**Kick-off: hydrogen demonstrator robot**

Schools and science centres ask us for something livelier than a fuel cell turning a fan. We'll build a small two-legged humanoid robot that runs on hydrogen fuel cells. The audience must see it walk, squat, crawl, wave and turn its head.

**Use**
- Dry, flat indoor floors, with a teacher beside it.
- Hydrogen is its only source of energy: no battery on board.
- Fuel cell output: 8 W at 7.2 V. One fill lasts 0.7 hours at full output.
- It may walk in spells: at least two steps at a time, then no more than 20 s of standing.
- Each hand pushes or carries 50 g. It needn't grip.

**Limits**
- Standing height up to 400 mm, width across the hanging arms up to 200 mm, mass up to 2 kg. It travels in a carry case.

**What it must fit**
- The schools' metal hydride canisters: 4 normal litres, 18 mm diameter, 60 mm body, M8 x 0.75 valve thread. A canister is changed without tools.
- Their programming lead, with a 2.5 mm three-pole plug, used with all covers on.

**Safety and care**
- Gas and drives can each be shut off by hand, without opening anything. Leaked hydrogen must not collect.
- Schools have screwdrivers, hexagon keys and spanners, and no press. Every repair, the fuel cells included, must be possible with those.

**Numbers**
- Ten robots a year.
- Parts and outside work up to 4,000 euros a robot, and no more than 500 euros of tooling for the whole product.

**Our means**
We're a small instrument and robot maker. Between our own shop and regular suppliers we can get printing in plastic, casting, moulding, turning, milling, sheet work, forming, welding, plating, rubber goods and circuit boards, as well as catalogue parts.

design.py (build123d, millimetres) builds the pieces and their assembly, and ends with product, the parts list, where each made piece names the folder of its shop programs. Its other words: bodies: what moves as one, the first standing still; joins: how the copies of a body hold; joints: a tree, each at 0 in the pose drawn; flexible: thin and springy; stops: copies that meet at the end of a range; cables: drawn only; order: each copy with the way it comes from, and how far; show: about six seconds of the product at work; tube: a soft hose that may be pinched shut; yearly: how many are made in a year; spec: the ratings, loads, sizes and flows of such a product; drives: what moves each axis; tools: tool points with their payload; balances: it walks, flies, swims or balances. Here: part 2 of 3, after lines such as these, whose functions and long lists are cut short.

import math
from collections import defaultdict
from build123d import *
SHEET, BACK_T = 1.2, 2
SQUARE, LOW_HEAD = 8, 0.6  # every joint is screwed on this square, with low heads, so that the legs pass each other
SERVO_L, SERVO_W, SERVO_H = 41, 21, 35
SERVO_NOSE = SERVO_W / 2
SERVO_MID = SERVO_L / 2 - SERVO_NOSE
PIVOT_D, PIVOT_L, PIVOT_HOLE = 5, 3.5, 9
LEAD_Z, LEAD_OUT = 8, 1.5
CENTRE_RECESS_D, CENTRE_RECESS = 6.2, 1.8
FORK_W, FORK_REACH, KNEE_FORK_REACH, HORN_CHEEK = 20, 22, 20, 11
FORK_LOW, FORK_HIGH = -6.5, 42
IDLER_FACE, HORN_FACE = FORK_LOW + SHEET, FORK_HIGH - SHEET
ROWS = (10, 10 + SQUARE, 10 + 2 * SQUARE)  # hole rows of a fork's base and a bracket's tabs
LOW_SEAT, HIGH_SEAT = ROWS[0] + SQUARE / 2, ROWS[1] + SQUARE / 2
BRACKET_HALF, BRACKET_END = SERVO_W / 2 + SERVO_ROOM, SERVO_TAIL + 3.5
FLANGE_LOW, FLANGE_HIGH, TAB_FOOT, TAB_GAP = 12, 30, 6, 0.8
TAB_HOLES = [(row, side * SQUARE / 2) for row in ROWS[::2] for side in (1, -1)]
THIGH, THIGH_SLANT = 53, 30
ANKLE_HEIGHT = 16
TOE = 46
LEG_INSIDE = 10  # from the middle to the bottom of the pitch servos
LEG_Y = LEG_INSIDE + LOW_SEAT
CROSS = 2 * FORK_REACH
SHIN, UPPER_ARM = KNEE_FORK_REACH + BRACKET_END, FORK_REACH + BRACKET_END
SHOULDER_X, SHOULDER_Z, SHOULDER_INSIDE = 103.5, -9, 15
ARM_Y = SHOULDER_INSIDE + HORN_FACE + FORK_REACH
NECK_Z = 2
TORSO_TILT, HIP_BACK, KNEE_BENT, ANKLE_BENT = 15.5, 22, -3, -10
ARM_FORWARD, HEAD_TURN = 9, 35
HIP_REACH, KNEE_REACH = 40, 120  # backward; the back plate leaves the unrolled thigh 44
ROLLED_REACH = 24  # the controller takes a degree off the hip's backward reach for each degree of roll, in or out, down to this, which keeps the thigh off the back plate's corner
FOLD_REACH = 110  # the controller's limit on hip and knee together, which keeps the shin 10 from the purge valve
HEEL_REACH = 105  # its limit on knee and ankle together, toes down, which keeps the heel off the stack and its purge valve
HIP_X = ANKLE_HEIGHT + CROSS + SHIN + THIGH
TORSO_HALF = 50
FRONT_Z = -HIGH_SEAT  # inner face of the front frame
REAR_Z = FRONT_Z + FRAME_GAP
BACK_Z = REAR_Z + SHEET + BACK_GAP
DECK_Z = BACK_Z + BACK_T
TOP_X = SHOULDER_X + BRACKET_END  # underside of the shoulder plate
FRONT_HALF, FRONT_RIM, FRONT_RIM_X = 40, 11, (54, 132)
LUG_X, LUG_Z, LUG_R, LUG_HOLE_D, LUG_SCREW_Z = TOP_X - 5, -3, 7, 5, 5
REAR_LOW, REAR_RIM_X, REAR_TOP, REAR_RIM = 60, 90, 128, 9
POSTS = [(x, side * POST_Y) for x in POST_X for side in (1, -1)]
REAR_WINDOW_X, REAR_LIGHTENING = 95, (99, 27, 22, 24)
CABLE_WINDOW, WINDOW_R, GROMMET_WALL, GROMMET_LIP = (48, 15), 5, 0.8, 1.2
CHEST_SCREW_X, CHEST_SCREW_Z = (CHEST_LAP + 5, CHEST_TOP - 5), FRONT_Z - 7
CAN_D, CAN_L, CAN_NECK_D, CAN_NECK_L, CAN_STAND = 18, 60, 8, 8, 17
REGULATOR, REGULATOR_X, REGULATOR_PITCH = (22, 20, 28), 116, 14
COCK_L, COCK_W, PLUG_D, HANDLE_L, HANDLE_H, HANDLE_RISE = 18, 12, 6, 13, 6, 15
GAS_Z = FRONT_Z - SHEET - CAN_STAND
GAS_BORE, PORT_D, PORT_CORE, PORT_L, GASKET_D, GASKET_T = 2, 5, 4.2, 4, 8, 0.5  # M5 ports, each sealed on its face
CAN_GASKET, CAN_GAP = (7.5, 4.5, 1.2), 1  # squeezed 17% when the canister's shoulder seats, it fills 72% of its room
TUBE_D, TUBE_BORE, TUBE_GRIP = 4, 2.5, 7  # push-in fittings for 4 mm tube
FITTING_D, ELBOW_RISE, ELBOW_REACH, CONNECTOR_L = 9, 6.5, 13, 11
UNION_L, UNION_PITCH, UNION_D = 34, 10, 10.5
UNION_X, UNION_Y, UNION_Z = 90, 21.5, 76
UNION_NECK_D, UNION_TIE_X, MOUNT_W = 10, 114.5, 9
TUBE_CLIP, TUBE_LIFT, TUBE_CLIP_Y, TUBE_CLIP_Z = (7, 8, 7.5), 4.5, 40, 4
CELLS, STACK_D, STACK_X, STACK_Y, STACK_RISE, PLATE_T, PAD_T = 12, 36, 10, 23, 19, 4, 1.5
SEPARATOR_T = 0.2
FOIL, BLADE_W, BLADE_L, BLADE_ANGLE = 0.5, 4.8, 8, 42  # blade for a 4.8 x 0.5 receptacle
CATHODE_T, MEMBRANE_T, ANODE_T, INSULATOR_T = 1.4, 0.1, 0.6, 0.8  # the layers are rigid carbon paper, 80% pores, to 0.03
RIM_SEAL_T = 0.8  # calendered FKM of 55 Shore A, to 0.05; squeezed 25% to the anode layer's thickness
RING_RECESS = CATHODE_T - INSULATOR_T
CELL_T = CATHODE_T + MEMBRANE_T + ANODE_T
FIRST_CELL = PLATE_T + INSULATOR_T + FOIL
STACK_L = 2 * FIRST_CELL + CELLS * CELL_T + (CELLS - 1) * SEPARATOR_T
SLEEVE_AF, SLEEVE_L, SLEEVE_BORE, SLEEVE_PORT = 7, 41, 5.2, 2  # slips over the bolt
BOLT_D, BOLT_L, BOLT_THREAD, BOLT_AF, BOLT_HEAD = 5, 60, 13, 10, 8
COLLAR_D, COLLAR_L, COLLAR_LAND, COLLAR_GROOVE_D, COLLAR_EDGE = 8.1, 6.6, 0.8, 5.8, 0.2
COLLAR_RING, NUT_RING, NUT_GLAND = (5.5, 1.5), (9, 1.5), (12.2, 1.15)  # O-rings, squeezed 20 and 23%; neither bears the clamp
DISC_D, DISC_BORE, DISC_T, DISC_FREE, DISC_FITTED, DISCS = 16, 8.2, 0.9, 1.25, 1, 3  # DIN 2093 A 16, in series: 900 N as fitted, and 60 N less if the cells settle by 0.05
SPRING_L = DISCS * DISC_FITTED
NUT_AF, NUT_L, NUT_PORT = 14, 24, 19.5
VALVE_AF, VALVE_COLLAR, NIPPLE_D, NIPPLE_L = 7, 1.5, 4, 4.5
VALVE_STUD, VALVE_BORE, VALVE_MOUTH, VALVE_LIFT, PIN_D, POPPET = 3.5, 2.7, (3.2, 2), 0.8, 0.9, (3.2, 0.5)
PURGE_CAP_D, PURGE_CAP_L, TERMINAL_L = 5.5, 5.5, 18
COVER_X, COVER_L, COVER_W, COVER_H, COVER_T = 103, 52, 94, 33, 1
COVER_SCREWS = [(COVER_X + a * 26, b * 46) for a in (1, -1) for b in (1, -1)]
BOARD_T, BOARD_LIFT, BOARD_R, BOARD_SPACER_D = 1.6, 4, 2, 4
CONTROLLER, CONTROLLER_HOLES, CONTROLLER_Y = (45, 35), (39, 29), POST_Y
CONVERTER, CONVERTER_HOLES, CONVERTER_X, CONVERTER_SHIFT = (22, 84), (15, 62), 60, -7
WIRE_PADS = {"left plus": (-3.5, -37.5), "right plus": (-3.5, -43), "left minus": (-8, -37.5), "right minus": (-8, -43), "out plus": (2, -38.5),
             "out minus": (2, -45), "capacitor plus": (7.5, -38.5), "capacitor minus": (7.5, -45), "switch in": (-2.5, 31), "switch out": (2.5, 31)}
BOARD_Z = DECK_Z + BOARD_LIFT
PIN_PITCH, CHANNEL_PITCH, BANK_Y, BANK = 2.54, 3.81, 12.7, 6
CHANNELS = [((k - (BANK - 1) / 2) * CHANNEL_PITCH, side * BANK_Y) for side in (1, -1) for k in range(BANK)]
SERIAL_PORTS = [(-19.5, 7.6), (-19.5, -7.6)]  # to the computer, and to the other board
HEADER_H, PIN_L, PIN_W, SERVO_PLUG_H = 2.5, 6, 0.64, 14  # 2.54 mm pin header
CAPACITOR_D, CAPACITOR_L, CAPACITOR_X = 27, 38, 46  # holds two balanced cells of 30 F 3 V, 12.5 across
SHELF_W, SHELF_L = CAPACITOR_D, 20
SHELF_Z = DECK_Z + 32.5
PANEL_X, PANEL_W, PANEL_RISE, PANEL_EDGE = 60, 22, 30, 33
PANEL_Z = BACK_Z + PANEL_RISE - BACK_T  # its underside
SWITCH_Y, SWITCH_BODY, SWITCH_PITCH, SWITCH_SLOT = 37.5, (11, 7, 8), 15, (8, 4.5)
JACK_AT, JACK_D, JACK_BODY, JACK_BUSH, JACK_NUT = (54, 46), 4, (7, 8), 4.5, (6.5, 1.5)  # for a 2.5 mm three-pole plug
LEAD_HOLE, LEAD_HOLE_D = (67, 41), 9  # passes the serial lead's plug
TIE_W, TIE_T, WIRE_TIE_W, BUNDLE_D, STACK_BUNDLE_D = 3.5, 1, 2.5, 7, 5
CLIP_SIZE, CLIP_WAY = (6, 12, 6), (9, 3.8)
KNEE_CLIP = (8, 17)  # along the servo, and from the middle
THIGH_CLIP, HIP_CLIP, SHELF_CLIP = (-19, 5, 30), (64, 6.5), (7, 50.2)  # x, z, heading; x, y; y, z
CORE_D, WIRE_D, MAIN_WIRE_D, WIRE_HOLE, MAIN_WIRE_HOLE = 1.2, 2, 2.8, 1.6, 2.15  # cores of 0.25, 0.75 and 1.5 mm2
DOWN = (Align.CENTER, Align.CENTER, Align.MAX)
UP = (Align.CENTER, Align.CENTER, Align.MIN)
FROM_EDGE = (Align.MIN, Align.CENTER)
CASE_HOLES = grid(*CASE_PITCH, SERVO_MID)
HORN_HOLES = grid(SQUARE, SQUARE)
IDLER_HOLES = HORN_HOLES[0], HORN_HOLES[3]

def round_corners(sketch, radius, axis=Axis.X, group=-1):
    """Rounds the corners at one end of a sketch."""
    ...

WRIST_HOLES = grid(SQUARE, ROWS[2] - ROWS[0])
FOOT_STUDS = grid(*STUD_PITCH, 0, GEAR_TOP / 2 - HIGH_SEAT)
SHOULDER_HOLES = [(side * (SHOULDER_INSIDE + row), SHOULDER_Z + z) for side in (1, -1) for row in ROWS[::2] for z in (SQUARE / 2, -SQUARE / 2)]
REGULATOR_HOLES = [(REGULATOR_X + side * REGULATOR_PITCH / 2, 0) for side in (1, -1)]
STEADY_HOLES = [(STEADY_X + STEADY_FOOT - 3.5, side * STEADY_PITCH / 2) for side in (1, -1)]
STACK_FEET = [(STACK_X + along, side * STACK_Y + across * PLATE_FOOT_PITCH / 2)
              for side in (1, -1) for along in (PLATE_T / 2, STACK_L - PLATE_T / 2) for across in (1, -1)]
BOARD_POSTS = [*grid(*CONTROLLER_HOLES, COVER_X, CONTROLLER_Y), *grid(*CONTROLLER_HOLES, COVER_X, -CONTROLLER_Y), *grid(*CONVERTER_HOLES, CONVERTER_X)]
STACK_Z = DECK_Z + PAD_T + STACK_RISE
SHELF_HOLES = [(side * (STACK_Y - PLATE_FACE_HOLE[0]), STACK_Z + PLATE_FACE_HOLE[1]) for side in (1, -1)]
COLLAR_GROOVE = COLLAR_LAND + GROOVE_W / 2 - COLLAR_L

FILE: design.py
def make_elbow():
    """Its thread points to -z, its tube socket to +x."""
    socket = Plane((ELBOW_REACH, 0, ELBOW_RISE), z_dir=(1, 0, 0))
    with BuildPart() as elbow:
        with BuildSketch():
            RegularPolygon(4, 6, major_radius=False)
        extrude(amount=2)
        Cylinder(PORT_D / 2, PORT_L, align=DOWN)
        Cylinder(3.8, ELBOW_RISE + 4, align=UP)
        with Locations(socket):
            Cylinder(FITTING_D / 2 - 1, ELBOW_REACH, align=DOWN)
            Cylinder(FITTING_D / 2 - 0.2, TUBE_GRIP, align=DOWN)
            Hole(TUBE_D / 2, TUBE_GRIP)
            Hole(GAS_BORE / 2, ELBOW_REACH + 1.5)
        with Locations((0, 0, ELBOW_RISE + 1.5)):
            Cylinder(GAS_BORE / 2 + 0.1, ELBOW_RISE + PORT_L + 1.5, align=DOWN, mode=Mode.SUBTRACT)  # blind, so that the crown is shut
    return elbow.part


def make_connector():
    """A straight fitting: its thread points to -z, its tube socket to +z."""
    with BuildPart() as connector:
        with BuildSketch():
            RegularPolygon(GASKET_D / 2, 6, major_radius=False)
        extrude(amount=CONNECTOR_L - 3)
        Cylinder(PORT_D / 2, PORT_L, align=DOWN)
        with Locations((0, 0, CONNECTOR_L)):
            Cylinder(3.8, 1.5, align=DOWN)  # release ring
            Cylinder(3.2, 3, align=DOWN)
            Hole(TUBE_D / 2, TUBE_GRIP)
            Hole(GAS_BORE / 2)
    return connector.part


def make_y_union():
    """Two sockets at x = 0, one at the far end."""
    fork_l = UNION_L * 0.6
    with BuildPart() as union:
        with BuildSketch(Plane.YZ.offset(3)):
            SlotCenterToCenter(UNION_PITCH, UNION_D)
        extrude(amount=fork_l - 3)
        chamfer(union.edges().group_by(Axis.X)[-1], 2)
        outlets = [Plane((0, side * UNION_PITCH / 2, 0), z_dir=(-1, 0, 0)) for side in (1, -1)]
        inlet = Plane((UNION_L, 0, 0), z_dir=(1, 0, 0))
        with Locations(*outlets, inlet):
            Cylinder(FITTING_D / 2, 1.5, align=DOWN)  # release rings
            Cylinder(3.2, 4, align=DOWN)
        with Locations(inlet.offset(-3)):
            Cylinder(UNION_NECK_D / 2, UNION_L - fork_l, align=DOWN)
        with Locations(*outlets, inlet):
            Hole(TUBE_D / 2, TUBE_GRIP)
            Hole(TUBE_BORE / 2, UNION_L / 2)
        with Locations((UNION_L / 2, 0, 0)):
            Box(3, UNION_PITCH + 3, 3, mode=Mode.SUBTRACT)
    return union.part


def make_tube(radius, *corners):
    """Runs from the floor of one socket to the floor of another."""
    with BuildPart() as tube:
        with BuildLine() as path:
            FilletPolyline(*corners, radius=radius)
        with BuildSketch(Plane(corners[0], z_dir=corners[1] - corners[0])):
            Circle(TUBE_D / 2)
            Circle(TUBE_BORE / 2, mode=Mode.SUBTRACT)
        sweep(path=path.wire())
    return tube.part


def make_tube_clip():
    """Stuck down on z = 0; the tube snaps in along x."""
    with BuildPart() as clip:
        with BuildSketch(Plane.YZ) as section:
            Rectangle(*TUBE_CLIP[1:], align=(Align.CENTER, Align.MIN))
            round_corners(section, 2, Axis.Y)
            with Locations((0, TUBE_LIFT)):
                Circle(TUBE_D / 2, mode=Mode.SUBTRACT)
                Rectangle(TUBE_D - 1, TUBE_D, align=(Align.CENTER, Align.MIN), mode=Mode.SUBTRACT)
        extrude(amount=TUBE_CLIP[0] / 2, both=True)
    return clip.part


def make_tie_mount():
    """Stuck on the board cover; the Y union's neck lies along x on its saddle."""
    height = UNION_Z - UNION_NECK_D / 2 - DECK_Z - COVER_H
    with BuildPart() as mount:
        with BuildSketch():
            RectangleRounded(MOUNT_W, 2 * MOUNT_W, 2)
        extrude(amount=1.5)
        Box(WIRE_TIE_W + 3, 4, height, align=UP)
        with Locations((0, 0, height)):
            Box(WIRE_TIE_W, 4, TIE_T + 0.5, align=DOWN, mode=Mode.SUBTRACT)
    return mount.part


def make_purge_valve():
    """Its thread points to -z. Its nipple shrouds the pin, so that a knock can't open it."""
    with BuildPart() as valve:
        with BuildSketch():
            RegularPolygon(VALVE_AF / 2, 6, major_radius=False)
        extrude(amount=VALVE_COLLAR)
        Cylinder(PORT_D / 2, VALVE_STUD, align=DOWN)
        Cylinder(NIPPLE_D / 2, VALVE_COLLAR + NIPPLE_L, align=UP)
        with Locations((0, 0, VALVE_COLLAR + NIPPLE_L)):
            CounterBoreHole(VALVE_BORE / 2, VALVE_MOUTH[0] / 2, VALVE_MOUTH[1])
    return valve.part


def make_purge_pin():
    """The valve's poppet, which its spring and the gas hold on the seat; it is pushed in with a pen's tip to purge."""
    bar = VALVE_COLLAR + NIPPLE_L - VALVE_MOUTH[1] + VALVE_LIFT
    with BuildPart() as pin:
        with Locations((0, 0, -VALVE_STUD)):
            Cylinder(POPPET[0] / 2, POPPET[1], align=DOWN)
            Cylinder(PIN_D / 2, VALVE_STUD + bar, align=UP)
        with Locations((0, 0, bar)):
            Box(VALVE_MOUTH[0] - 0.2, PIN_D, POPPET[1], align=UP)
    return pin.part


def make_purge_cap():
    """Keeps dust out of the purge valve."""
    with BuildPart() as cap:
        Cylinder(PURGE_CAP_D / 2, PURGE_CAP_L, align=UP)
        fillet(cap.edges().group_by(Axis.Z)[-1], 1.5)
        Cylinder(NIPPLE_D / 2 - 0.15, NIPPLE_L, align=UP, mode=Mode.SUBTRACT)
    return cap.part


def make_terminal():
    """An insulated blade receptacle; the wire leaves along +x."""
    with BuildPart() as terminal:
        with BuildSketch(Plane.YZ):
            RectangleRounded(7, 3, 1)
        extrude(amount=BLADE_L + 1)
        with Locations(Plane.YZ.offset(BLADE_L)):
            Cylinder(2.1, TERMINAL_L - BLADE_L, align=UP)
        Box(2 * BLADE_L - 1, BLADE_W, FOIL, mode=Mode.SUBTRACT)
    return terminal.part


def make_capacitor():
    with BuildPart() as capacitor:
        Cylinder(CAPACITOR_D / 2, CAPACITOR_L, align=UP)
        fillet(capacitor.edges().filter_by(GeomType.CIRCLE), 2)
        with Locations((0, 0, CAPACITOR_L - 4)):
            Torus(CAPACITOR_D / 2 + 0.5, 1, mode=Mode.SUBTRACT)  # rolled seam
        with Locations((5, 0, CAPACITOR_L), (-5, 0, CAPACITOR_L)):
            Cylinder(1.5, 3, align=UP)
    return capacitor.part


def make_capacitor_tie():
    """Drawn tight round the capacitor, on z, and the shelf under it."""
    with BuildPart() as tie:
        with BuildSketch():
            for grow, mode in ((TIE_T, Mode.ADD), (0, Mode.SUBTRACT)):
                Circle(CAPACITOR_D / 2 + grow, mode=mode)
                Rectangle(SHELF_W + 2 * grow, CAPACITOR_D / 2 + SHEET + grow, align=(Align.CENTER, Align.MAX), mode=mode)
        extrude(amount=TIE_W)
    return tie.part


def make_wire_tie(bundle):
    """Drawn tight round a bundle that runs along z."""
    with BuildPart() as tie:
        with BuildSketch():
            Circle(bundle / 2 + TIE_T)
            with Locations((0, bundle / 2)):
                Rectangle(4, 3.5, align=(Align.CENTER, Align.MIN))
            Circle(bundle / 2, mode=Mode.SUBTRACT)
        extrude(amount=WIRE_TIE_W / 2, both=True)
    return tie.part


def make_switch():
    """A slide switch; the panel lies on z = 0."""
    with BuildPart() as switch:
        Box(*SWITCH_BODY, align=DOWN)
        Box(SWITCH_PITCH + 5, 6, 2, align=DOWN)
        with Locations((1.5, 0)):
            Box(3.5, 3.5, 7, align=UP)
        with GridLocations(SWITCH_PITCH, 0, 2, 1):
            Hole(1)
        with Locations((2.5, 0, -SWITCH_BODY[2]), (-2.5, 0, -SWITCH_BODY[2])):
            Box(0.6, 2.5, 3, align=DOWN)
    return switch.part


def make_serial_socket():
    """The panel lies on z = 0."""
    with BuildPart() as socket:
        Cylinder(JACK_BODY[0] / 2, JACK_BODY[1], align=DOWN)
        Cylinder(JACK_D / 2, JACK_BUSH, align=UP)
        with Locations((0, 0, JACK_BUSH)):
            Hole(1.3, JACK_BUSH + JACK_BODY[1] - 1)
    return socket.part


def make_cable_clip():
    """Stuck down on z = 0; the leads run through along x."""
    with BuildPart() as clip:
        with BuildSketch(Plane.YZ) as section:
            Rectangle(*CLIP_SIZE[1:], align=(Align.CENTER, Align.MIN))
            round_corners(section, 2, Axis.Y)
            with Locations((0, CLIP_SIZE[2] / 2)):
                RectangleRounded(*CLIP_WAY, 0.6, mode=Mode.SUBTRACT)
        extrude(amount=CLIP_SIZE[0] / 2, both=True)
    return clip.part


def make_grommet(sheet):
    """Lines a cable window in the sheet that lies on z = 0."""
    with BuildPart() as grommet:
        for grow, start, height, mode in ((GROMMET_LIP, -GROMMET_WALL, GROMMET_WALL, Mode.ADD), (0, 0, sheet, Mode.ADD), (GROMMET_LIP, sheet, GROMMET_WALL, Mode.ADD),
                                          (-GROMMET_WALL, -GROMMET_WALL, sheet + 2 * GROMMET_WALL, Mode.SUBTRACT)):
            with BuildSketch(Plane.XY.offset(start)):
                RectangleRounded(*(size + 2 * grow for size in CABLE_WINDOW), WINDOW_R + grow)
            extrude(amount=height, mode=mode)
    return grommet.part


def make_lead_grommet():
    """Lines the serial lead's hole in the back plate, which lies on z = 0."""
    hole = LEAD_HOLE_D / 2
    with BuildPart() as grommet:
        with BuildSketch(Plane.XZ):
            with Locations((hole - GROMMET_WALL, BACK_T / 2)):
                Rectangle(GROMMET_WALL + GROMMET_LIP, BACK_T + 2 * GROMMET_WALL, align=FROM_EDGE)
            with Locations((hole, BACK_T / 2)):
                Rectangle(GROMMET_LIP, BACK_T, align=FROM_EDGE, mode=Mode.SUBTRACT)
        revolve()
    return grommet.part


def make_power_plug(length, width, height):
    """A mated pair of two-pole housings with their latch; the wires enter along x."""
    with BuildPart() as plug:
        with BuildSketch(Plane.YZ.offset(-length * 0.2)):
            RectangleRounded(width, height, 1)
        extrude(amount=length * 0.7)
        with BuildSketch(Plane.YZ):
            RectangleRounded(width - 1.5, height - 1.5, 1)
        extrude(amount=-length / 2)
        with Locations((-length * 0.2, 0, height / 2 - 1)):
            Box(length * 0.3, 4, 2.5, align=UP)
        with Locations([Plane((end * length / 2, side * width / 5, 0), z_dir=(end, 0, 0)) for end in (1, -1) for side in (1, -1)]):
            Hole(width / 7 - 0.1, 3)
    return plug.part


def make_header():
    with BuildPart() as header:
        Box(PIN_PITCH, 3 * PIN_PITCH, HEADER_H, align=UP)
        with GridLocations(0, PIN_PITCH, 1, 3):
            Box(PIN_W, PIN_W, HEADER_H + PIN_L, align=UP)
    return header.part


def make_servo_plug():
    with BuildPart() as plug:
        Box(PIN_PITCH, 3 * PIN_PITCH, SERVO_PLUG_H, align=UP)
        chamfer(plug.edges().filter_by(Axis.Z).group_by(Axis.X)[-1], 0.6)  # key
        with GridLocations(0, PIN_PITCH, 1, 3):
            Box(PIN_W, PIN_W, PIN_L + 0.5, align=UP, mode=Mode.SUBTRACT)
    return plug.part


# ======== Where everything goes

places, bodies, joins, joints, drives, stops = defaultdict(list), defaultdict(list), [], [], [], []
bodies["torso"] = []
FLIP = Rot(180, 0, 0)
SIDES = {"left": 1, "right": -1}


def frame(origin, x, z):
    return Plane(origin, x_dir=x, z_dir=z).location


def way(at, direction):
    return (at * Pos(*direction)).position - at.position


def put(piece, at, body):
    """Places a copy, and gives its name."""
    places[piece].append(at)
    bodies[body].append(f"{piece}-{len(places[piece])}")
    return bodies[body][-1]


def step(copies, at, direction=(0, 0, 1), travel=15):
    return {"put": copies if isinstance(copies, list) else [copies], "from": way(at, direction), "travel": travel}


def screw_in(piece, at, spots, body):
    """One step: screws or nuts that bear on the plane at."""
    return step([put(piece, at * Pos(*spot), body) for spot in spots], at, travel=10)


def group(name, steps, at, direction, travel):
    return [{"group": name, "steps": steps}, step("@" + name, at, direction, travel)]


def servo(joint, at, fork, case_body, horn_body, span, sense, case_moves=True, come=(0, 0, 1), screwed=True):
    """A servo with its horn, and the joint that it drives."""
    case, output = put("Servo case", at, case_body), put("Servo output", fork, horn_body)
    on, moves = (horn_body, case_body) if case_moves else (case_body, horn_body)
    joints.append({"name": joint, "type": "hinge", "on": on, "moves": moves, "at": (at * Pos(0, 0, SERVO_H)).position, "axis": way(at, (0, 0, sense)), "range": list(span)})
    # Stall torque and free speed at 6 V, of which the 5.8 V bus gives 97%; the lasting torque is an estimate
    drives.append({"joint": joint, "by": [case, output], "rated": 0.4, "peak": 0.85, "speed": 350, "brake": False})
    steps = [step([case, output], at, come, 45), step(put("Horn", fork, horn_body), at),
             screw_in("Horn screw", fork * Pos(0, 0, HORN_FACE - CENTRE_RECESS), [(0, 0)], horn_body)]
    return steps + [screw_in("Case screw", at * Pos(0, 0, -SHEET) * FLIP, CASE_HOLES, case_body)] if screwed else steps


def idler(at, fork, case_body, horn_body):
    return [step(put("Idler disc", fork, horn_body), at, (0, 0, -1)), screw_in("Idler screw", at * Pos(0, 0, -PIVOT_L) * FLIP, [(0, 0)], case_body)]


def cheek_screws(fork, body):
    return [screw_in("Joint screw", fork * Pos(0, 0, FORK_HIGH), HORN_HOLES, body),
            screw_in("Joint screw", fork * Pos(0, 0, FORK_LOW) * FLIP, [(x, -y) for x, y in IDLER_HOLES], body)]


def fork_base(fork, rows, reach=FORK_REACH):
    """The plane inside a fork's base, and its holes in those rows."""
    return fork * frame((SHEET - reach, 0, 0), (0, 0, 1), (1, 0, 0)), [(row, side * SQUARE / 2) for row in rows for side in (1, -1)]


def cross(pitch_fork, roll_fork, body):
    """Two forks back to back."""
    inside, spots = fork_base(roll_fork, ROWS[1:])
    return [step(put("Fork", roll_fork, body), roll_fork), step(put("Fork", pitch_fork, body), roll_fork, (-1, 0, 0)),
            screw_in("Joint screw", *fork_base(pitch_fork, ROWS[:2]), body), screw_in("Lock nut M2", inside, spots, body)]


def clinch(sheet, at, spots, body):
    """One step: nuts pressed into the sheet that another step has put."""
    nuts = screw_in("Clinch nut", at, spots, body)
    joins.extend([nut, sheet["put"][0], "press"] for nut in nuts["put"])  # not a tight fit: the sheet flows into the shank's knurl and undercut
    return nuts


def servo_bracket(at, body):
    bracket = step(put("Servo bracket", at, body), at)
    return [bracket, clinch(bracket, at * frame((BRACKET_END - SHEET, 0, 0), (0, 0, 1), (-1, 0, 0)), TAB_HOLES, body)]


def limb(at, fork, body, piece="Fork", reach=FORK_REACH):
    """A servo bracket with a fork on its tabs."""
    return [*servo_bracket(at, body), step(put(piece, fork, body), fork, (1, 0, 0)), screw_in("Tab screw", *fork_base(fork, ROWS[::2], reach), body)]


def clip(at, body, on):
    name = put("Cable clip", at, body)
    joins.append([name, on, "glue"])  # by its own adhesive pad
    return step(name, at, travel=5)


def leg_frames(torso):
    thigh = torso * Rot(0, HIP_BACK, 0)
    shin = thigh * Pos(-THIGH, 0, 0) * Rot(0, KNEE_BENT, 0)
    ankle = shin * Pos(-SHIN, 0, 0) * Rot(0, ANKLE_BENT, 0)
    return thigh, shin, ankle, ankle * Pos(-CROSS, 0, 0)


HIP_Z = -(leg_frames(Rot(0, -TORSO_TILT, 0))[3] * Pos(-ANKLE_HEIGHT, 0, -TOE)).position.Z
TORSO = Pos(HIP_X, 0, HIP_Z) * Rot(0, -TORSO_TILT, 0)
THIGHS, SHINS, ANKLES, FEET = leg_frames(TORSO)
KNEES = THIGHS * Pos(-THIGH, 0, 0) * Rot(0, THIGH_SLANT, 0)  # on the thigh; x along the knee servo
ARMS = TORSO * Pos(SHOULDER_X, 0, SHOULDER_Z) * Rot(0, -ARM_FORWARD, 0)
blades = []  # each terminal, its place and its collector
seats = {}  # the frame and the body of each servo's case


def leg(name, side):
    """Gives the steps that put the hip roll servo on the frame, and those that build the leg and hang it on."""
    hip, thigh, shin, ankle, foot = (f"{name} {link}" for link in ("hip", "thigh", "shin", "ankle", "foot"))
    across = lambda link, x=0, turn=0: link * Pos(x, side * LEG_INSIDE, 0) * Rot(0, turn, 0) * frame((0, 0, 0), (1, 0, 0), (0, side, 0))
    hip_roll, hip_fork = TORSO * Pos(CROSS, side * LEG_Y, FRONT_Z), across(TORSO, turn=180)
    hip_pitch, knee = across(THIGHS, turn=180 + THIGH_SLANT), across(THIGHS, -THIGH, THIGH_SLANT)
    knee_fork, ankle_pitch, ankle_fork = across(SHINS), across(SHINS, -SHIN), across(ANKLES)
    foot_fork = FEET * Pos(0, side * LEG_Y, -HIGH_SEAT) * Rot(0, 0, 180)
    ankle_roll = foot_fork * Rot(0, 0, -side * 90)
    sole = FEET * frame((-ANKLE_HEIGHT, side * (LEG_Y + SERVO_MID), 0), (0, 1, 0), (1, 0, 0))
    seats.update({f"{name} hip roll": (hip_roll, "torso"), f"{name} hip pitch": (hip_pitch, thigh), f"{name} knee": (knee, thigh),
                  f"{name} ankle pitch": (ankle_pitch, shin), f"{name} ankle roll": (ankle_roll, foot)})

    on_frame = servo(f"{name} hip roll", hip_roll, hip_roll, "torso", hip, (-10, 80), -side, False) + idler(hip_roll, hip_roll, "torso", hip)
    plate = THIGHS * frame((0, side * (LEG_INSIDE - SHEET / 2) + SHEET / 2, 0), (1, 0, 0), (0, -1, 0))
    thigh_steps = [step(put("Thigh plate", plate, thigh), plate),
                   *servo(f"{name} hip pitch", hip_pitch, hip_fork, thigh, hip, (-75 - HIP_BACK, HIP_REACH - HIP_BACK), side), *idler(hip_pitch, hip_fork, thigh, hip),
                   *servo(f"{name} knee", knee, knee_fork, thigh, shin, (0, KNEE_REACH - KNEE_BENT), side, False), *idler(knee, knee_fork, thigh, shin)]
    thigh_steps += [clip(knee_clip(side), thigh, drives[-1]["by"][0]), clip(thigh_clip(side), thigh, thigh_steps[0]["put"][0])]
    shin_steps = [*limb(ankle_pitch, knee_fork, shin, "Knee fork", KNEE_FORK_REACH),
                  *servo(f"{name} ankle pitch", ankle_pitch, ankle_fork, shin, ankle, (-70 - ANKLE_BENT, 70 - ANKLE_BENT), side, False),
                  *idler(ankle_pitch, ankle_fork, shin, ankle)]
    shin_steps.append(clip(shin_clip(side), shin, drives[-1]["by"][0]))
    foot_steps = [step(put("Sole", sole, foot), sole), step([put("Sole stud", sole * Pos(*spot), foot) for spot in FOOT_STUDS], sole, (0, 0, -1)),
                  step(put("Foot bracket", sole * Pos(0, 0, SHEET), foot), sole), screw_in("Nut M3", sole * Pos(0, 0, 2 * SHEET), FOOT_STUDS, foot),
                  *servo(f"{name} ankle roll", ankle_roll, foot_fork, foot, ankle, (-30, 30), side, come=(0, -side, 0)), *idler(ankle_roll, foot_fork, foot, ankle)]
    joins.extend([stud, foot_steps[0]["put"][0], "press"] for stud in foot_steps[1]["put"])
    steps = [*group(thigh, thigh_steps, THIGHS, (0, 0, 1), 10),
             *group(hip, cross(hip_fork, hip_roll, hip), TORSO, (1, 0, 0), 40), *cheek_screws(hip_fork, hip),
             *group(shin, shin_steps, SHINS, (-1, 0, 0), 40), *cheek_screws(knee_fork, shin),
             *group(ankle, cross(ankle_fork, foot_fork, ankle), ANKLES, (-1, 0, 0), 40), *cheek_screws(ankle_fork, ankle),
             *group(foot, foot_steps, FEET, (-1, 0, 0), 40), *cheek_screws(foot_fork, ankle)]
    return on_frame, [*group(f"{name} leg", steps, TORSO, (-1, 0, 0), 40), *cheek_screws(hip_roll, hip)]


def knee_clip(side):
    """On the knee servo's back; it turns the leads inward, out of the fold of the knee."""
    x, y = KNEE_CLIP
    return KNEES * frame((x, side * y, SERVO_NOSE), (0, -side, 0), (0, 0, 1))


def thigh_clip(side):
    """On the thigh plate's inner face, close to the hip's axis."""
    x, z, heading = THIGH_CLIP
    return THIGHS * Pos(x, side * (LEG_INSIDE - SHEET), z) * Rot(0, -heading, 0) * Rot(side * 90, 0, 0)


def shin_clip(side):
    return SHINS * Pos(2 - SHIN, side * (LEG_INSIDE + FLANGE_LOW + CLIP_SIZE[1] / 2 + 0.5), SERVO_NOSE)


def arm_clip(side, x, inward):
    return ARMS * Pos(x, side * (ARM_Y - inward), LOW_SEAT - FORK_LOW)


ELBOW_CLIP, SHOULDER_CLIP = (11 - UPPER_ARM, 0), (0, 13.5)


def arm(name, side):
    """Gives the steps that put the shoulder pitch servo on the frame, and those that build the arm and hang it on."""
    shoulder, upper, fore = (f"{name} {link}" for link in ("shoulder", "upper arm", "forearm"))
    pitch = TORSO * frame((SHOULDER_X, side * SHOULDER_INSIDE, SHOULDER_Z), (1, 0, 0), (0, side, 0))
    pitch_horn = ARMS * frame((0, side * SHOULDER_INSIDE, 0), (1, 0, 0), (0, side, 0))
    roll_fork = ARMS * frame((0, side * ARM_Y, LOW_SEAT), (0, side, 0), (0, 0, -1))
    roll, elbow = (ARMS * frame((x, side * ARM_Y, LOW_SEAT), (-1, 0, 0), (0, 0, -1)) for x in (0, -UPPER_ARM))
    hand = ARMS * frame((-UPPER_ARM - BRACKET_END, side * ARM_Y, LOW_SEAT - ROWS[1]), (0, side, 0), (-1, 0, 0))
    seats.update({f"{name} shoulder pitch": (pitch, "torso"), f"{name} shoulder roll": (roll, upper), f"{name} elbow": (elbow, fore)})

    unit = [*servo_bracket(pitch, "torso"),
            *servo(f"{name} shoulder pitch", pitch, pitch_horn, "torso", shoulder, (ARM_FORWARD - 90, ARM_FORWARD + 90), side, False)]
    top = TORSO * frame((TOP_X + SHEET, 0, 0), (0, 1, 0), (1, 0, 0))
    on_frame = [*group(f"{name} shoulder servo", unit, TORSO, (-1, 0, 0), 15), screw_in("Tab screw", top, [spot for spot in SHOULDER_HOLES if spot[0] * side > 0], "torso")]
    on_frame[1] = {"put": on_frame[1]["put"], "path": [way(TORSO, (-12, 0, 0)), way(TORSO, (0, 0, 50))]}
    upper_steps = [*limb(roll, elbow, upper), *servo(f"{name} shoulder roll", roll, roll_fork, upper, shoulder, (0, 170), side), *idler(roll, roll_fork, upper, shoulder)]
    upper_steps.append(clip(arm_clip(side, *ELBOW_CLIP), upper, upper_steps[2]["put"][0]))
    fore_steps = [*servo_bracket(elbow, fore), step(put("Hand", hand, fore), hand), screw_in("Tab screw", hand * Pos(0, 0, SHEET), WRIST_HOLES, fore),
                  *servo(f"{name} elbow", elbow, elbow, fore, upper, (-90, 90), side), *idler(elbow, elbow, fore, upper)]
    steps = [*group(upper, upper_steps, ARMS, (0, 0, 1), 10), *group(fore, fore_steps, ARMS, (-1, 0, 0), 40), *cheek_screws(elbow, upper)]
    fork = put("Fork", roll_fork, shoulder)
    return on_frame, [step(fork, roll_fork, (1, 0, 0)), screw_in("Joint screw", *fork_base(roll_fork, ROWS[:2]), shoulder), clip(arm_clip(side, *SHOULDER_CLIP), shoulder, fork),
                      *group(f"{name} arm", steps, roll_fork, (1, 0, 0), 40), *cheek_screws(roll_fork, shoulder)]


def head():
    """The head is a servo that stands on its own horn."""
    horn = TORSO * frame((TOP_X + SHEET + HORN_FACE, 0, NECK_Z), (0, 0, -1), (-1, 0, 0))
    case = horn * Rot(0, 0, HEAD_TURN)
    seats["head"] = (case, "head")
    steps = servo("head", case, horn, "head", "torso", (-90 - HEAD_TURN, 90 - HEAD_TURN), 1, screwed=False)
    return [*group("head", steps, TORSO, (1, 0, 0), 20), screw_in("Joint screw", horn * Pos(0, 0, FORK_HIGH), HORN_HOLES, "torso")]


def gasket(fitting):
    """Under the shoulder of a fitting whose thread points to -z."""
    return step(put("Port gasket", fitting * Pos(0, 0, -GASKET_T), "torso"), fitting, travel=5)


def stack_frame(side):
    """In the torso: x to the left, y to the back, z up along the bolt."""
    return frame((STACK_X, side * STACK_Y, STACK_Z), (0, 1, 0), (1, 0, 0))


def collector_frame(side, upper):
    return stack_frame(side) * Pos(0, 0, STACK_L - FIRST_CELL if upper else FIRST_CELL - FOIL) * Rot(0, 0, 90 + BLADE_ANGLE)


def terminal_frame(side, upper):
    return collector_frame(side, upper) * Pos(STACK_D / 2 + 0.5, 0, FOIL / 2)


def nut_frame(side):
    """The left nut's port looks at its outlet of the Y union; the right one's looks across, under the capacitor."""
    lean = math.degrees(math.atan2(UNION_Y + UNION_PITCH / 2 - STACK_Y, UNION_Z - STACK_Z))
    return stack_frame(side) * Pos(0, 0, STACK_L) * Rot(0, 0, -lean if side > 0 else -90)


def connector_frame(side):
    return nut_frame(side) * frame((0, NUT_AF / 2 + GASKET_T, NUT_PORT), (0, 0, 1), (0, 1, 0))


def stack(name, side):
    """Built upward on the tie bolt, which stands on its head. Each cell lies anode up, so that its rim seal is laid round the anode layer in plain view.

    The nut is then held, and the bolt turned until the springs are at their fitted height: the thread draws the stack shut, and no press is needed."""
    at, pin = TORSO * stack_frame(side), f"{name} purge pin"
    on = lambda piece, z, turn=Rot(0, 0, 0): step(put(piece, at * Pos(0, 0, z) * turn, "torso"), at, travel=BOLT_L)
    collector = lambda upper: step(put("Collector", TORSO * collector_frame(side, upper), "torso"), at, travel=BOLT_L)
    o_ring = lambda z: on("Centre seal", z + CATHODE_T / 2)
    springs = [on("Disc spring", (k + 1) * DISC_FITTED - SPRING_L, FLIP) if k % 2 == 0 else on("Disc spring", k * DISC_FITTED - SPRING_L) for k in range(DISCS)]
    steps = [on("Tie bolt", -SPRING_L, FLIP), *springs, on("Collar seal", -SPRING_L - COLLAR_GROOVE), on("End plate", PLATE_T, Rot(0, 180, 0)), on("Sleeve", COLLAR_L - SPRING_L + SLEEVE_L / 2),
             o_ring(PLATE_T - RING_RECESS), on("Insulator", PLATE_T), plus := collector(False)]
    for cell in range(CELLS):
        z = FIRST_CELL + cell * (CELL_T + SEPARATOR_T)
        steps += [o_ring(z), on("Membrane", z), on("Rim seal", z + CELL_T - (ANODE_T + RIM_SEAL_T) / 2), on("Separator", z + CELL_T) if cell < CELLS - 1 else collector(True)]
    minus, top, valve = steps[-1], STACK_L - PLATE_T - INSULATOR_T, at * Pos(0, 0, -SPRING_L - BOLT_HEAD - GASKET_T) * FLIP
    steps += [o_ring(top), on("Insulator", top), on("End plate", STACK_L - PLATE_T), on("Nut seal", STACK_L + NUT_GLAND[1] / 2),
              step(put("Feed nut", TORSO * nut_frame(side), "torso"), at, travel=NUT_L), gasket(valve),
              step(unit := [put("Purge valve", valve, "torso"), put("Purge pin", valve, pin)], valve),
              step(cap := put("Purge cap", valve * Pos(0, 0, VALVE_COLLAR), "torso"), valve)]
    joints.append({"name": f"{name} purge", "type": "slide", "on": "torso", "moves": pin, "at": valve.position, "axis": way(valve, (0, 0, -1)), "range": [0, VALVE_LIFT], "holds_by": unit})
    stops.extend({"joint": f"{name} purge", "at": end, "between": unit[::-1]} for end in (0, VALVE_LIFT))
    joins.append([cap, unit[0], "press"])  # stretched over the nipple, and pulled off by hand
    blades.extend([("Red terminal", terminal_frame(side, False), plus["put"][0]), ("Blue terminal", terminal_frame(side, True), minus["put"][0])])
    return [*group(f"{name} stack", steps, TORSO, (0, 0, 1), 20), from_front("Long screw", BACK_Z, [(x, y) for x, y in STACK_FEET if y * side > 0])]


def plug_in(piece, at, into, join, direction=(0, 0, 1)):
    """Pushes a part onto another, in the torso."""
    name = put(piece, TORSO * at, "torso")
    joins.append([name, into, join])
    return step(name, TORSO * at, direction, 10)


def on_torso(piece, at=Location(), direction=(0, 0, 1), travel=20):
    return step(put(piece, TORSO * at, "torso"), TORSO, direction, travel)


def from_back(piece, z, spots):
    return screw_in(piece, TORSO * Pos(0, 0, z), spots, "torso")


def from_front(piece, z, spots):
    return screw_in(piece, TORSO * Pos(0, 0, z) * FLIP, [(x, -y) for x, y in spots], "torso")


# The gas line, in the torso's frame
COCK_PORT = frame((REGULATOR_X, REGULATOR[1] / 2 + GASKET_T, GAS_Z), (1, 0, 0), (0, 1, 0))
COCK = COCK_PORT * frame((0, 0, COCK_L / 2), (0, 0, 1), (1, 0, 0))
COCK_ELBOW = COCK_PORT * Pos(0, 0, COCK_L + GASKET_T)
CANISTER = frame((REGULATOR_X - REGULATOR[0] / 2, 0, GAS_Z), (0, 1, 0), (1, 0, 0))
UNION, UNION_RUN = Pos(UNION_X, UNION_Y, UNION_Z), UNION_X - STACK_X - STACK_L - NUT_PORT
CAPACITOR = frame((CAPACITOR_X, 0, SHELF_Z + CAPACITOR_D / 2), (0, 1, 0), (1, 0, 0))

SWITCH, JACK = Pos(PANEL_X, SWITCH_Y, PANEL_Z), Pos(*JACK_AT, PANEL_Z)
WIRE_TIE = Plane((95, -24, 83), x_dir=(-3, 4, 0), z_dir=(-4, -3, -1.5)).location  # binds the main wires to the capacitor's, so that a pull on the plugs doesn't reach one solder joint alone
STACK_WIRE_TIE = Pos(55, -40, 60)  # binds the stacks' four wires above their pads
UNION_TIE = frame((UNION_TIE_X, UNION_Y, UNION_Z), (0, 1, 0), (1, 0, 0))
HIP_CLIPS = {side: Pos(HIP_CLIP[0], side * HIP_CLIP[1], REAR_Z + SHEET) for side in (1, -1)}  # the leg leads' fixed ends, above their slack loops
STACK_LEAD_CLIP = frame((STACK_X + STACK_L + SHEET, *SHELF_CLIP), (0, -1, 0), (1, 0, 0))
# The feed tube passes the head 5 mm outside its sweep, clipped to the shoulder plate
FEED_TURN = Vector(TOP_X + SHEET + TUBE_LIFT, COCK_ELBOW.position.Y + ELBOW_RISE, GAS_Z)
FEED_WAY = (Vector(FEED_TURN.X, TUBE_CLIP_Y, TUBE_CLIP_Z) - FEED_TURN).normalized()
FEED_CLIP = frame((TOP_X + SHEET, TUBE_CLIP_Y, TUBE_CLIP_Z), FEED_WAY, (1, 0, 0))
SUPPLY_CLIPS = {side: Pos(REAR_TOP - 5, side * 15, REAR_Z + SHEET) for side in (1, -1)}


def from_connector(side):
    return (connector_frame(side) * Pos(0, 0, CONNECTOR_L - TUBE_GRIP)).position


def into_union(run, y=0):
    """Into an outlet at y, or into the inlet."""
    return [(UNION * Pos(-x if y else UNION_L + x, y, 0)).position for x in (run, -TUBE_GRIP)]


TUBES = {"Feed tube": (12, (COCK_ELBOW * Pos(ELBOW_REACH - TUBE_GRIP, 0, ELBOW_RISE)).position, FEED_TURN, FEED_TURN + FEED_WAY * 60, Vector(153, UNION_Y, 42), *into_union(29)),
         "Left tube": (10, from_connector(1), *into_union(UNION_RUN, UNION_PITCH / 2)),
         "Right tube": (10, from_connector(-1), Vector(UNION_X - UNION_RUN, UNION_Y - UNION_PITCH / 2, STACK_Z), *into_union(UNION_RUN, -UNION_PITCH / 2))}
PLUGS = {"Main plug": Pos(149, 5, 79) * Rot(0, 81, 0) * Rot(180, 0, 0),
         "Right plug": Pos(168, -31, 43) * Rot(0, 0, -118) * Rot(0, 15, 0) * Rot(180, 0, 0),
         "Left plug": Pos(159, 35, 40) * Rot(0, 0, 124) * Rot(0, 30, 0)}
CONTROLLERS = {side: Pos(COVER_X, side * CONTROLLER_Y, BOARD_Z) for side in (1, -1)}

# Each servo's channel on the board of its side, the outer bank's in the order in which the leads come up through the back plate
OUTER_BANK = ("ankle roll", "ankle pitch", "knee", "hip pitch", "hip roll", "elbow")
INNER_BANK = {"shoulder roll": 3, "shoulder pitch": 4, "head": 5}


def header_top(side, spot):
    """The top of a header's strip, turned as its plug sits: pin 1 lies toward -y, the middle of the board, and takes the white core."""
    return CONTROLLERS[side] * Pos(*spot, BOARD_T + HEADER_H) * Rot(0, 0, 0 if spot[1] > 0 else 180)


def channel(side, axis):
    bank, k = (side, OUTER_BANK.index(axis)) if axis in OUTER_BANK else (-side, INNER_BANK[axis])
    return header_top(side, CHANNELS[k + BANK * (bank < 0)])


def link_port(side):
    return header_top(side, SERIAL_PORTS[side > 0])


COMPUTER_PORT = header_top(1, SERIAL_PORTS[0])


def controller(side):
    """Gives the steps that put a board with its headers on the back plate, and those that plug the leads in."""
    steps = [board := on_torso("Controller board", CONTROLLERS[side])]
    used = [channel(side, axis) for axis in (*OUTER_BANK, *INNER_BANK) if axis != "head" or side > 0] + [link_port(side), COMPUTER_PORT]
    plugs = []
    for spot in CHANNELS + SERIAL_PORTS:
        at = CONTROLLERS[side] * Pos(*spot, BOARD_T)
        steps.append(plug_in("Header", at, board["put"][0], "solder"))
        plugs += [plug_in("Servo plug", seat, steps[-1]["put"][0], "clamp") for seat in used if (seat.position - at.position).length < HEADER_H + 0.1]
    return [*group(f"controller {len(places['Controller board'])}", steps, TORSO, (0, 0, 1), 10),
            from_back("Long screw", BOARD_Z + BOARD_T, [(x, y) for x, y in BOARD_POSTS[:8] if y * side > 0])], plugs


def chest_screws(y, way_y):
    """The plane at y that looks along way_y, and the chest cover's two screws on it."""
    return TORSO * frame((0, y, CHEST_SCREW_Z), (1, 0, 0), (0, way_y, 0)), [(x, 0) for x in CHEST_SCREW_X]


order = [front := on_torso("Front frame"), clinch(front, TORSO * Pos(0, 0, FRONT_Z), STEADY_HOLES, "torso"),
         *[clinch(front, *chest_screws(side * (FRONT_HALF - SHEET), -side), "torso") for side in (1, -1)],
         *[clinch(front, TORSO * frame((LUG_X, side * (TORSO_HALF - 2 * SHEET), LUG_SCREW_Z), (1, 0, 0), (0, -side, 0)), [(0, 0)], "torso") for side in (1, -1)]]
neck = head()
legs, arms = ([build(name, side) for name, side in SIDES.items()] for build in (leg, arm))
order += [s for on_frame, _ in arms for s in on_frame] + neck + [s for on_frame, _ in legs for s in on_frame] + [s for _, hung in legs for s in hung]
gas = [on_torso("Regulator", Pos(REGULATOR_X, 0, GAS_Z)), on_torso("Canister gasket", CANISTER * Pos(0, 0, CAN_NECK_L + CAN_GAP - CAN_GASKET[2]), (-1, 0, 0)), gasket(TORSO * COCK_PORT),
       step([put("Cock body", TORSO * COCK, "torso"), put("Cock plug", TORSO * COCK, "cock")], TORSO, (0, 1, 0)), gasket(TORSO * COCK_ELBOW), on_torso("Elbow", COCK_ELBOW, (0, 1, 0))]
order += [*group("regulator", gas, TORSO, (0, 0, -1), 20), from_back("Frame screw", FRONT_Z, REGULATOR_HOLES),
          on_torso("Canister steady", direction=(0, 0, -1)), from_front("Tab screw", FRONT_Z - 2 * SHEET, STEADY_HOLES),
          from_back("Frame spacer", FRONT_Z, POSTS[:2]), from_front("Frame screw", FRONT_Z - SHEET, POSTS[:2])]
rear = [on_torso("Rear frame"), on_torso("Rear grommet", Pos(REAR_WINDOW_X, 0, REAR_Z), travel=5), from_back("Back spacer", REAR_Z + SHEET, POSTS[2:]), from_front("Nut M3", REAR_Z, POSTS[2:]),
        *[clip(TORSO * at, "torso", "Rear frame-1") for at in (*SUPPLY_CLIPS.values(), *HIP_CLIPS.values())]]
order += [*group("rear frame", rear, TORSO, (0, 0, 1), 40), from_back("Back spacer", REAR_Z + SHEET, POSTS[:2])]
order += [screw_in("Tab screw", TORSO * frame((LUG_X, side * TORSO_HALF, LUG_SCREW_Z), (1, 0, 0), (0, side, 0)), [(0, 0)], "torso") for side in (1, -1)]
controllers = [controller(side) for side in (1, -1)]
pack = [on_torso("Back plate"), on_torso("Back grommet", Pos(COVER_X, 0, BACK_Z), travel=5), on_torso("Lead grommet", Pos(*LEAD_HOLE, BACK_Z), travel=5),
        on_torso("Serial socket", JACK, (0, 0, -1), 10), on_torso("Socket nut", JACK * Pos(0, 0, BACK_T), travel=10),
        on_torso("Switch", SWITCH, (0, 0, -1), 10), screw_in("Tab screw", TORSO * SWITCH * Pos(0, 0, BACK_T), [(SWITCH_PITCH / 2, 0), (-SWITCH_PITCH / 2, 0)], "torso"),
        *[on_torso("Stack pad", Pos(STACK_X + STACK_L / 2, side * STACK_Y, DECK_Z)) for side in (1, -1)],
        step([put("Board spacer", TORSO * Pos(*spot, DECK_Z), "torso") for spot in BOARD_POSTS], TORSO, travel=5),
        on_torso("Converter board", Pos(CONVERTER_X, 0, BOARD_Z), (0, -1, 0), 90), from_back("Long screw", BOARD_Z + BOARD_T, BOARD_POSTS[8:]),
        *[s for name, side in SIDES.items() for s in stack(name, side)], *[plug_in(*blade, "clamp", (1, 0, 0)) for blade in blades],
        on_torso("Capacitor shelf", direction=(1, 0, 0), travel=3), screw_in("Tab screw", TORSO * frame((STACK_X + STACK_L + SHEET, 0, 0), (0, 1, 0), (1, 0, 0)), SHELF_HOLES, "torso"),
        clip(TORSO * STACK_LEAD_CLIP, "torso", "Capacitor shelf-1"),
        *[s for at in (TORSO * connector_frame(side) for side in (1, -1)) for s in (gasket(at), {"put": [put("Connector", at, "torso")], "path": [way(at, (0, 0, 6)), way(TORSO, (25, 0, 0))]})],
        *[s for mounted, _ in controllers for s in mounted]]
order += [*group("power pack", pack, TORSO, (0, 0, 1), 30), from_back("Frame screw", DECK_Z, POSTS), *[s for _, plugs in controllers for s in plugs]]
order += [on_torso("Chest cover", direction=(0, 0, -1), travel=40), *[screw_in("Tab screw", *chest_screws(side * (FRONT_HALF + SHEET), side), "torso") for side in (1, -1)]]
order += [s for _, hung in arms for s in hung]
order += [on_torso("Board cover", Pos(COVER_X, 0, DECK_Z), travel=40), from_back("Cover screw", DECK_Z + COVER_T, COVER_SCREWS),
          on_torso("Capacitor", CAPACITOR), {"put": [put("Capacitor tie", TORSO * CAPACITOR * Pos(0, 0, SHELF_L / 2), "torso")], "in_place": "tied"},
          on_torso("Tie mount", Pos(UNION_TIE_X, UNION_Y, DECK_Z + COVER_H)), on_torso("Y union", UNION), {"put": [put("Union tie", TORSO * UNION_TIE, "torso")], "in_place": "tied"},
          on_torso("Tube clip", FEED_CLIP, (1, 0, 0), 5), *[{"put": [put(name, TORSO, "torso")], "in_place": "threaded"} for name in TUBES],
          *[on_torso(name, at) for name, at in PLUGS.items()],
          *[{"put": [put(name, TORSO * at, "torso")], "in_place": "tied"} for name, at in (("Wire tie", WIRE_TIE), ("Stack wire tie", STACK_WIRE_TIE))],
          on_torso("Canister", CANISTER, (-1, 0, 0), 50)]
# Each tube is bent by hand and pushed into collets, which let go when their rings are pressed
joins += [["Capacitor tie-1", "Capacitor-1", "tie"], ["Capacitor tie-1", "Capacitor shelf-1", "tie"],
          ["Union tie-1", "Y union-1", "tie"], ["Union tie-1", "Tie mount-1", "tie"], ["Tie mount-1", "Board cover-1", "glue"], ["Tube clip-1", "Front frame-1", "glue"],
          *[[f"{tube}-1", fitting, "press"] for tube, source in zip(TUBES, ("Elbow-1", "Connector-1", "Connector-2")) for fitting in (source, "Y union-1")]]
# A leg swings out, and a forearm folds in, once the arm is raised; a leg swings in as the other swings out; it rolls fully with the thigh no further back than its rolled reach
AFTER = {f"{name} {axis}": {f"{name} shoulder roll": 100, **({f"{other} hip roll": 15, f"{name} hip pitch": ROLLED_REACH - HIP_BACK} if axis == "hip roll" else {})}
         for name, other in (("left", "right"), ("right", "left")) for axis in ("hip roll", "elbow")}
# A knee folds fully once its thigh is a little forward and its toes are up, as in a squat
AFTER.update({f"{name} knee": {f"{name} hip pitch": FOLD_REACH - KNEE_REACH - HIP_BACK, f"{name} ankle pitch": HEEL_REACH - KNEE_REACH - ANKLE_BENT} for name in SIDES})
joints = [{**joint, "after": AFTER[joint["name"]]} if joint["name"] in AFTER else joint for joint in joints]
joints.append({"name": "gas cock", "type": "hinge", "on": "torso", "moves": "cock", "at": (TORSO * COCK).position, "axis": way(TORSO * COCK, (0, 0, 1)),
               "range": [0, 90], "holds_by": ["Cock body-1", "Cock plug-1"]})
stops += [{"joint": "gas cock", "at": end, "between": ["Cock plug-1", "Cock body-1"]} for end in (0, 90)]


# ======== Wiring
# The spare length of each lead is one loop under the cover, and the power wires lie side by side, not twisted


def on(body, at, *points):
    """Points of a cable's way on one body: a place, then perhaps a direction, then perhaps the direction across a flat lead."""
    marks = []
    for point in points:
        place, along, across = (*point, None, None)[:3] if isinstance(point[0], tuple) else (point, None, None)
        marks.append((body, (at * Pos(*place)).position, along and way(at, along), way(at, across or (0, 1, 0))))
    return marks


def cable(d, finishes, marks):
    """Cores side by side along the marks, in the order of the direction across; a quarter twist goes the way that its mark says."""
    spots, cores, last = [mark[1] for mark in marks], [[] for _ in finishes], None
    for k, (body, spot, along, across) in enumerate(marks):
        along = (along or (spot - spots[k - 1]).normalized() + (spots[k + 1] - spot).normalized()).normalized()
        across = (across - along * across.dot(along)).normalized()
        last = across = -across if last and across.dot(last) < -1e-6 else across
        for n, core in enumerate(cores):
            core.append([body, spot + across * d * (n - (len(cores) - 1) / 2), along])
    return [{"d": d, "finish": finish, "through": core} for finish, core in zip(finishes, cores)]


X, Y, Z, NX, NY, NZ = (1, 0, 0), (0, 1, 0), (0, 0, 1), (-1, 0, 0), (0, -1, 0), (0, 0, -1)
WHITE, RED, BLACK, BLUE, YELLOW = "#f0e8ec rubber", "#c82040 rubber", "black rubber", "#4a62c8 rubber", "#c8bc78 rubber"
PLUG_TOP = BOARD_Z + BOARD_T + HEADER_H + SERVO_PLUG_H


def at_header(top, direction=NZ):
    """A lead's end in its plug: white, red and black on pins 1, 2 and 3."""
    return on("torso", TORSO * top, ((0, 0, SERVO_PLUG_H), direction, Y))


def servo_lead(name, side, axis, marks, rise_x):
    """From the servo along the marks, up through the back plate at rise_x, and in a loop under the cover to its plug."""
    seat, body = seats[axis if axis == "head" else f"{name} {axis}"]
    x, y, _ = channel(side, axis).position
    arch = ((((rise_x + x) / 2 + 0.4 * (x - COVER_X), side * 22, PLUG_TOP + 7), (0, side, 0), X) if axis in OUTER_BANK
            else (((rise_x + x) / 2, (side * 3.5 + y) / 2, PLUG_TOP + 5), (x - rise_x, y - side * 3.5, 0), X))
    return cable(CORE_D, (WHITE, RED, BLACK), on(body, seat, ((-SERVO_NOSE - LEAD_OUT, 0, LEAD_Z), NX, Z)) + marks
                 + on("torso", TORSO, ((rise_x, side * 3.5, DECK_Z + 1), Z, Y if axis in OUTER_BANK else (x - rise_x, 0, 0)), ((rise_x, side * 3.5, PLUG_TOP - 2), Z, X), arch)
                 + at_header(channel(side, axis)))


def layer(marks, n):
    """The marks of one flat lead in a pile, n thicknesses from its middle."""
    return [(body, spot + along.cross(across).normalized() * n * CORE_D, along, across) for body, spot, along, across in marks]


def through(body, at, lane, across):
    """From end to end of a cable clip."""
    return on(body, at, *[((end * CLIP_SIZE[0] / 2, lane, CLIP_SIZE[2] / 2), X, across) for end in (-1, 1)])


def down_lead_hole(n):
    """Two leads lie on each other in the back plate's grommet."""
    return layer(on("torso", TORSO, ((*LEAD_HOLE, DECK_Z), NZ, X), ((LEAD_HOLE[0], LEAD_HOLE[1] - 7, 20), NY, X)), n)


# The left knee lead's arch over its stack; a clear sleeve keeps it from the separators' rims
STACK_ARCH = on("torso", TORSO, ((-13, 30, 66), (1, 0.35, 0.7)), ((18, 32, 77), (1, -0.15, 0.05)), ((42, 23, 74), (1, -0.45, -0.45)), ((52.2, 16.5, 59), (0.1, -0.25, -1), X))


def leg_leads(name, s):
    """Up the back of the shin, side by side; inward out of the knee's fold; past the hip's axis; and in a slack loop between the hip roll servos."""
    hip, thigh, shin, foot = (f"{name} {link}" for link in ("hip", "thigh", "shin", "foot"))
    way_z, inward = SERVO_NOSE + CLIP_SIZE[2] / 2, (0, -s, 0)

    def up_shin(lane):
        y = shin_clip(s).position.Y + s * lane
        return through(shin, shin_clip(s), s * lane, Y) + on(shin, SHINS, ((-34, y, way_z), X), ((-20, y, way_z), X)) + on(thigh, KNEES, ((-10, y, 13), (1, 0, 0.3)))

    def hip_loop(lane):
        """From clip to clip 126 mm, of which 80 degrees of roll with 75 of forward swing take 108"""
        y = s * (HIP_CLIP[1] + lane)
        return (on(hip, TORSO, ((22, y, 16), X, inward))
                + on("torso", TORSO, ((30, y, 8), NZ, inward), ((30, y, -6), NZ, inward), ((41.5, y, -18), X, inward), ((53, y, -6), Z, inward), ((53, y, 10), Z, inward))
                + through("torso", TORSO * HIP_CLIPS[s], s * lane, inward))

    up_thigh = (on(thigh, KNEES, ((1, s * 27, way_z), X, Z)) + through(thigh, knee_clip(s), 0, Z)
                + on(thigh, KNEES, ((15, s * 5.8, way_z), X, Z)) + through(thigh, thigh_clip(s), 0, (0, s, 0)))
    to_window = on(hip, TORSO, ((4, s * 5.5, 16), X, (0, -s, 1))) + hip_loop(-2.1) + on("torso", TORSO, ((74, s * 4, 18), (1, 0, 0.2), inward))
    knee = on(thigh, KNEES, ((-16.2, s * 17, 4.5), (0, 0, 1)), ((-9, s * 21.5, 12.3), (1, s * 0.5, 0.3))) + layer(up_thigh, s)
    if s > 0:  # from clip to clip 176 mm, of which the hip's whole range takes 162 at most
        knee += (on(thigh, THIGHS, ((-11, 4, 15), (-0.2, 0, 1), (1, 1, 0)), ((-35, 5, 22), (-1, 0.25, 0.2), Y)) + STACK_ARCH
                 + through("torso", TORSO * STACK_LEAD_CLIP, 0, Z) + on("torso", TORSO, ((53.5, -3, 43.5), NZ, X), ((57, 4, 36.8), (0.4, 1, 0), X), ((66, 31, 36.8), Y, X))
                 + down_lead_hole(0.5) + on("torso", TORSO, ((73, 17, 21.5), (0.6, -1, 0), X), ((83, 6, 21.4), (1, -0.5, 0.1), Y)))
    else:
        knee += layer(to_window, s)
    return [*servo_lead(name, s, "ankle roll", on(foot, FEET, ((1, s * 4, -6), None, X), ((7, s * 3.5, 16), None, X), (15, s * 9, 29)) + on(f"{name} ankle", ANKLES, (-19, s * 23, 25))
                        + up_shin(2.1) + layer(up_thigh + to_window, -s), 84),
            *servo_lead(name, s, "ankle pitch", on(shin, SHINS, ((-SHIN - 17, s * 19, 6), Z), (-SHIN - 13, s * 23, 13)) + up_shin(-2.1) + up_thigh + to_window, 87),
            *servo_lead(name, s, "knee", knee, 90),
            *servo_lead(name, s, "hip pitch", on(thigh, THIGHS * Rot(0, THIGH_SLANT, 0), ((17, s * 17, 6), Z), ((11, s * 14, 14), (-0.9, -s * 0.3, 0.5)))
                        + on(hip, TORSO, ((16, s * 10, 10), (0, -s * 0.3, 1))) + hip_loop(2.1) + on("torso", TORSO, ((78, s * 8, 17.5), X)), 93),
            *servo_lead(name, s, "hip roll", on("torso", TORSO, ((26.5, s * 18.2, -14), inward, Z), ((33, s * 12.4, -14), X, Z), ((70, s * 12, -12), X, Z), ((86, s * 6, 0), (1, 0, 1))), 97)]


def arm_leads(name, s):
    upper, fore = f"{name} upper arm", f"{name} forearm"
    at = ARMS * Pos(0, s * ARM_Y, 0)
    way_z = CLIP_SIZE[2] / 2

    def into_torso(lane):
        return (on(f"{name} shoulder", arm_clip(s, *SHOULDER_CLIP), ((4, s * lane, way_z), NX), ((-4, s * lane, way_z), NX))
                + on("torso", TORSO, (78, s * (64 + lane), 14), ((62 - lane, s * 54, 18), (0, -s, 0), X), ((71 - lane, s * 24, 17), None, X), ((92, s * (13 - lane), 17), X)))

    return [*servo_lead(name, s, "elbow", on(fore, at, ((16.5 - UPPER_ARM, s * -6, 6), (0, -s, 0), Z), ((11 - UPPER_ARM, s * -18, 12), None, X), ((-3 - UPPER_ARM, s * -13, 26), None, Z))
                        + on(upper, arm_clip(s, *ELBOW_CLIP), ((-4, 0, way_z), X), ((4, 0, way_z), X))
                        + on(upper, at, (-20, s * 5, 25), ((4, s * 7, 26), X), ((15, s * -3, 26), (0, -s, 0), X)) + into_torso(2.1), 108),
            *servo_lead(name, s, "shoulder roll", on(upper, at, ((25, s * -2, 9), None, Y), (28, s * -9, 20), (16, s * -15, 25)) + into_torso(-2.1), 104.5),
            *servo_lead(name, s, "shoulder pitch", on("torso", TORSO, ((86, s * 16, -9), (0, -s, 0), Z), ((93, s * 5, -3), X, Z)), 101)]


def into_pad(pad):
    return on("torso", TORSO * Pos(CONVERTER_X, 0, BOARD_Z + BOARD_T), ((*WIRE_PADS[pad], 0), NZ))


def at_plug(plug, size, end, pole, leaving):
    return on("torso", TORSO * PLUGS[plug], ((end * (size[0] / 2 - 2), pole * size[1] / 5, 0), (end if leaving else -end, 0, 0)))
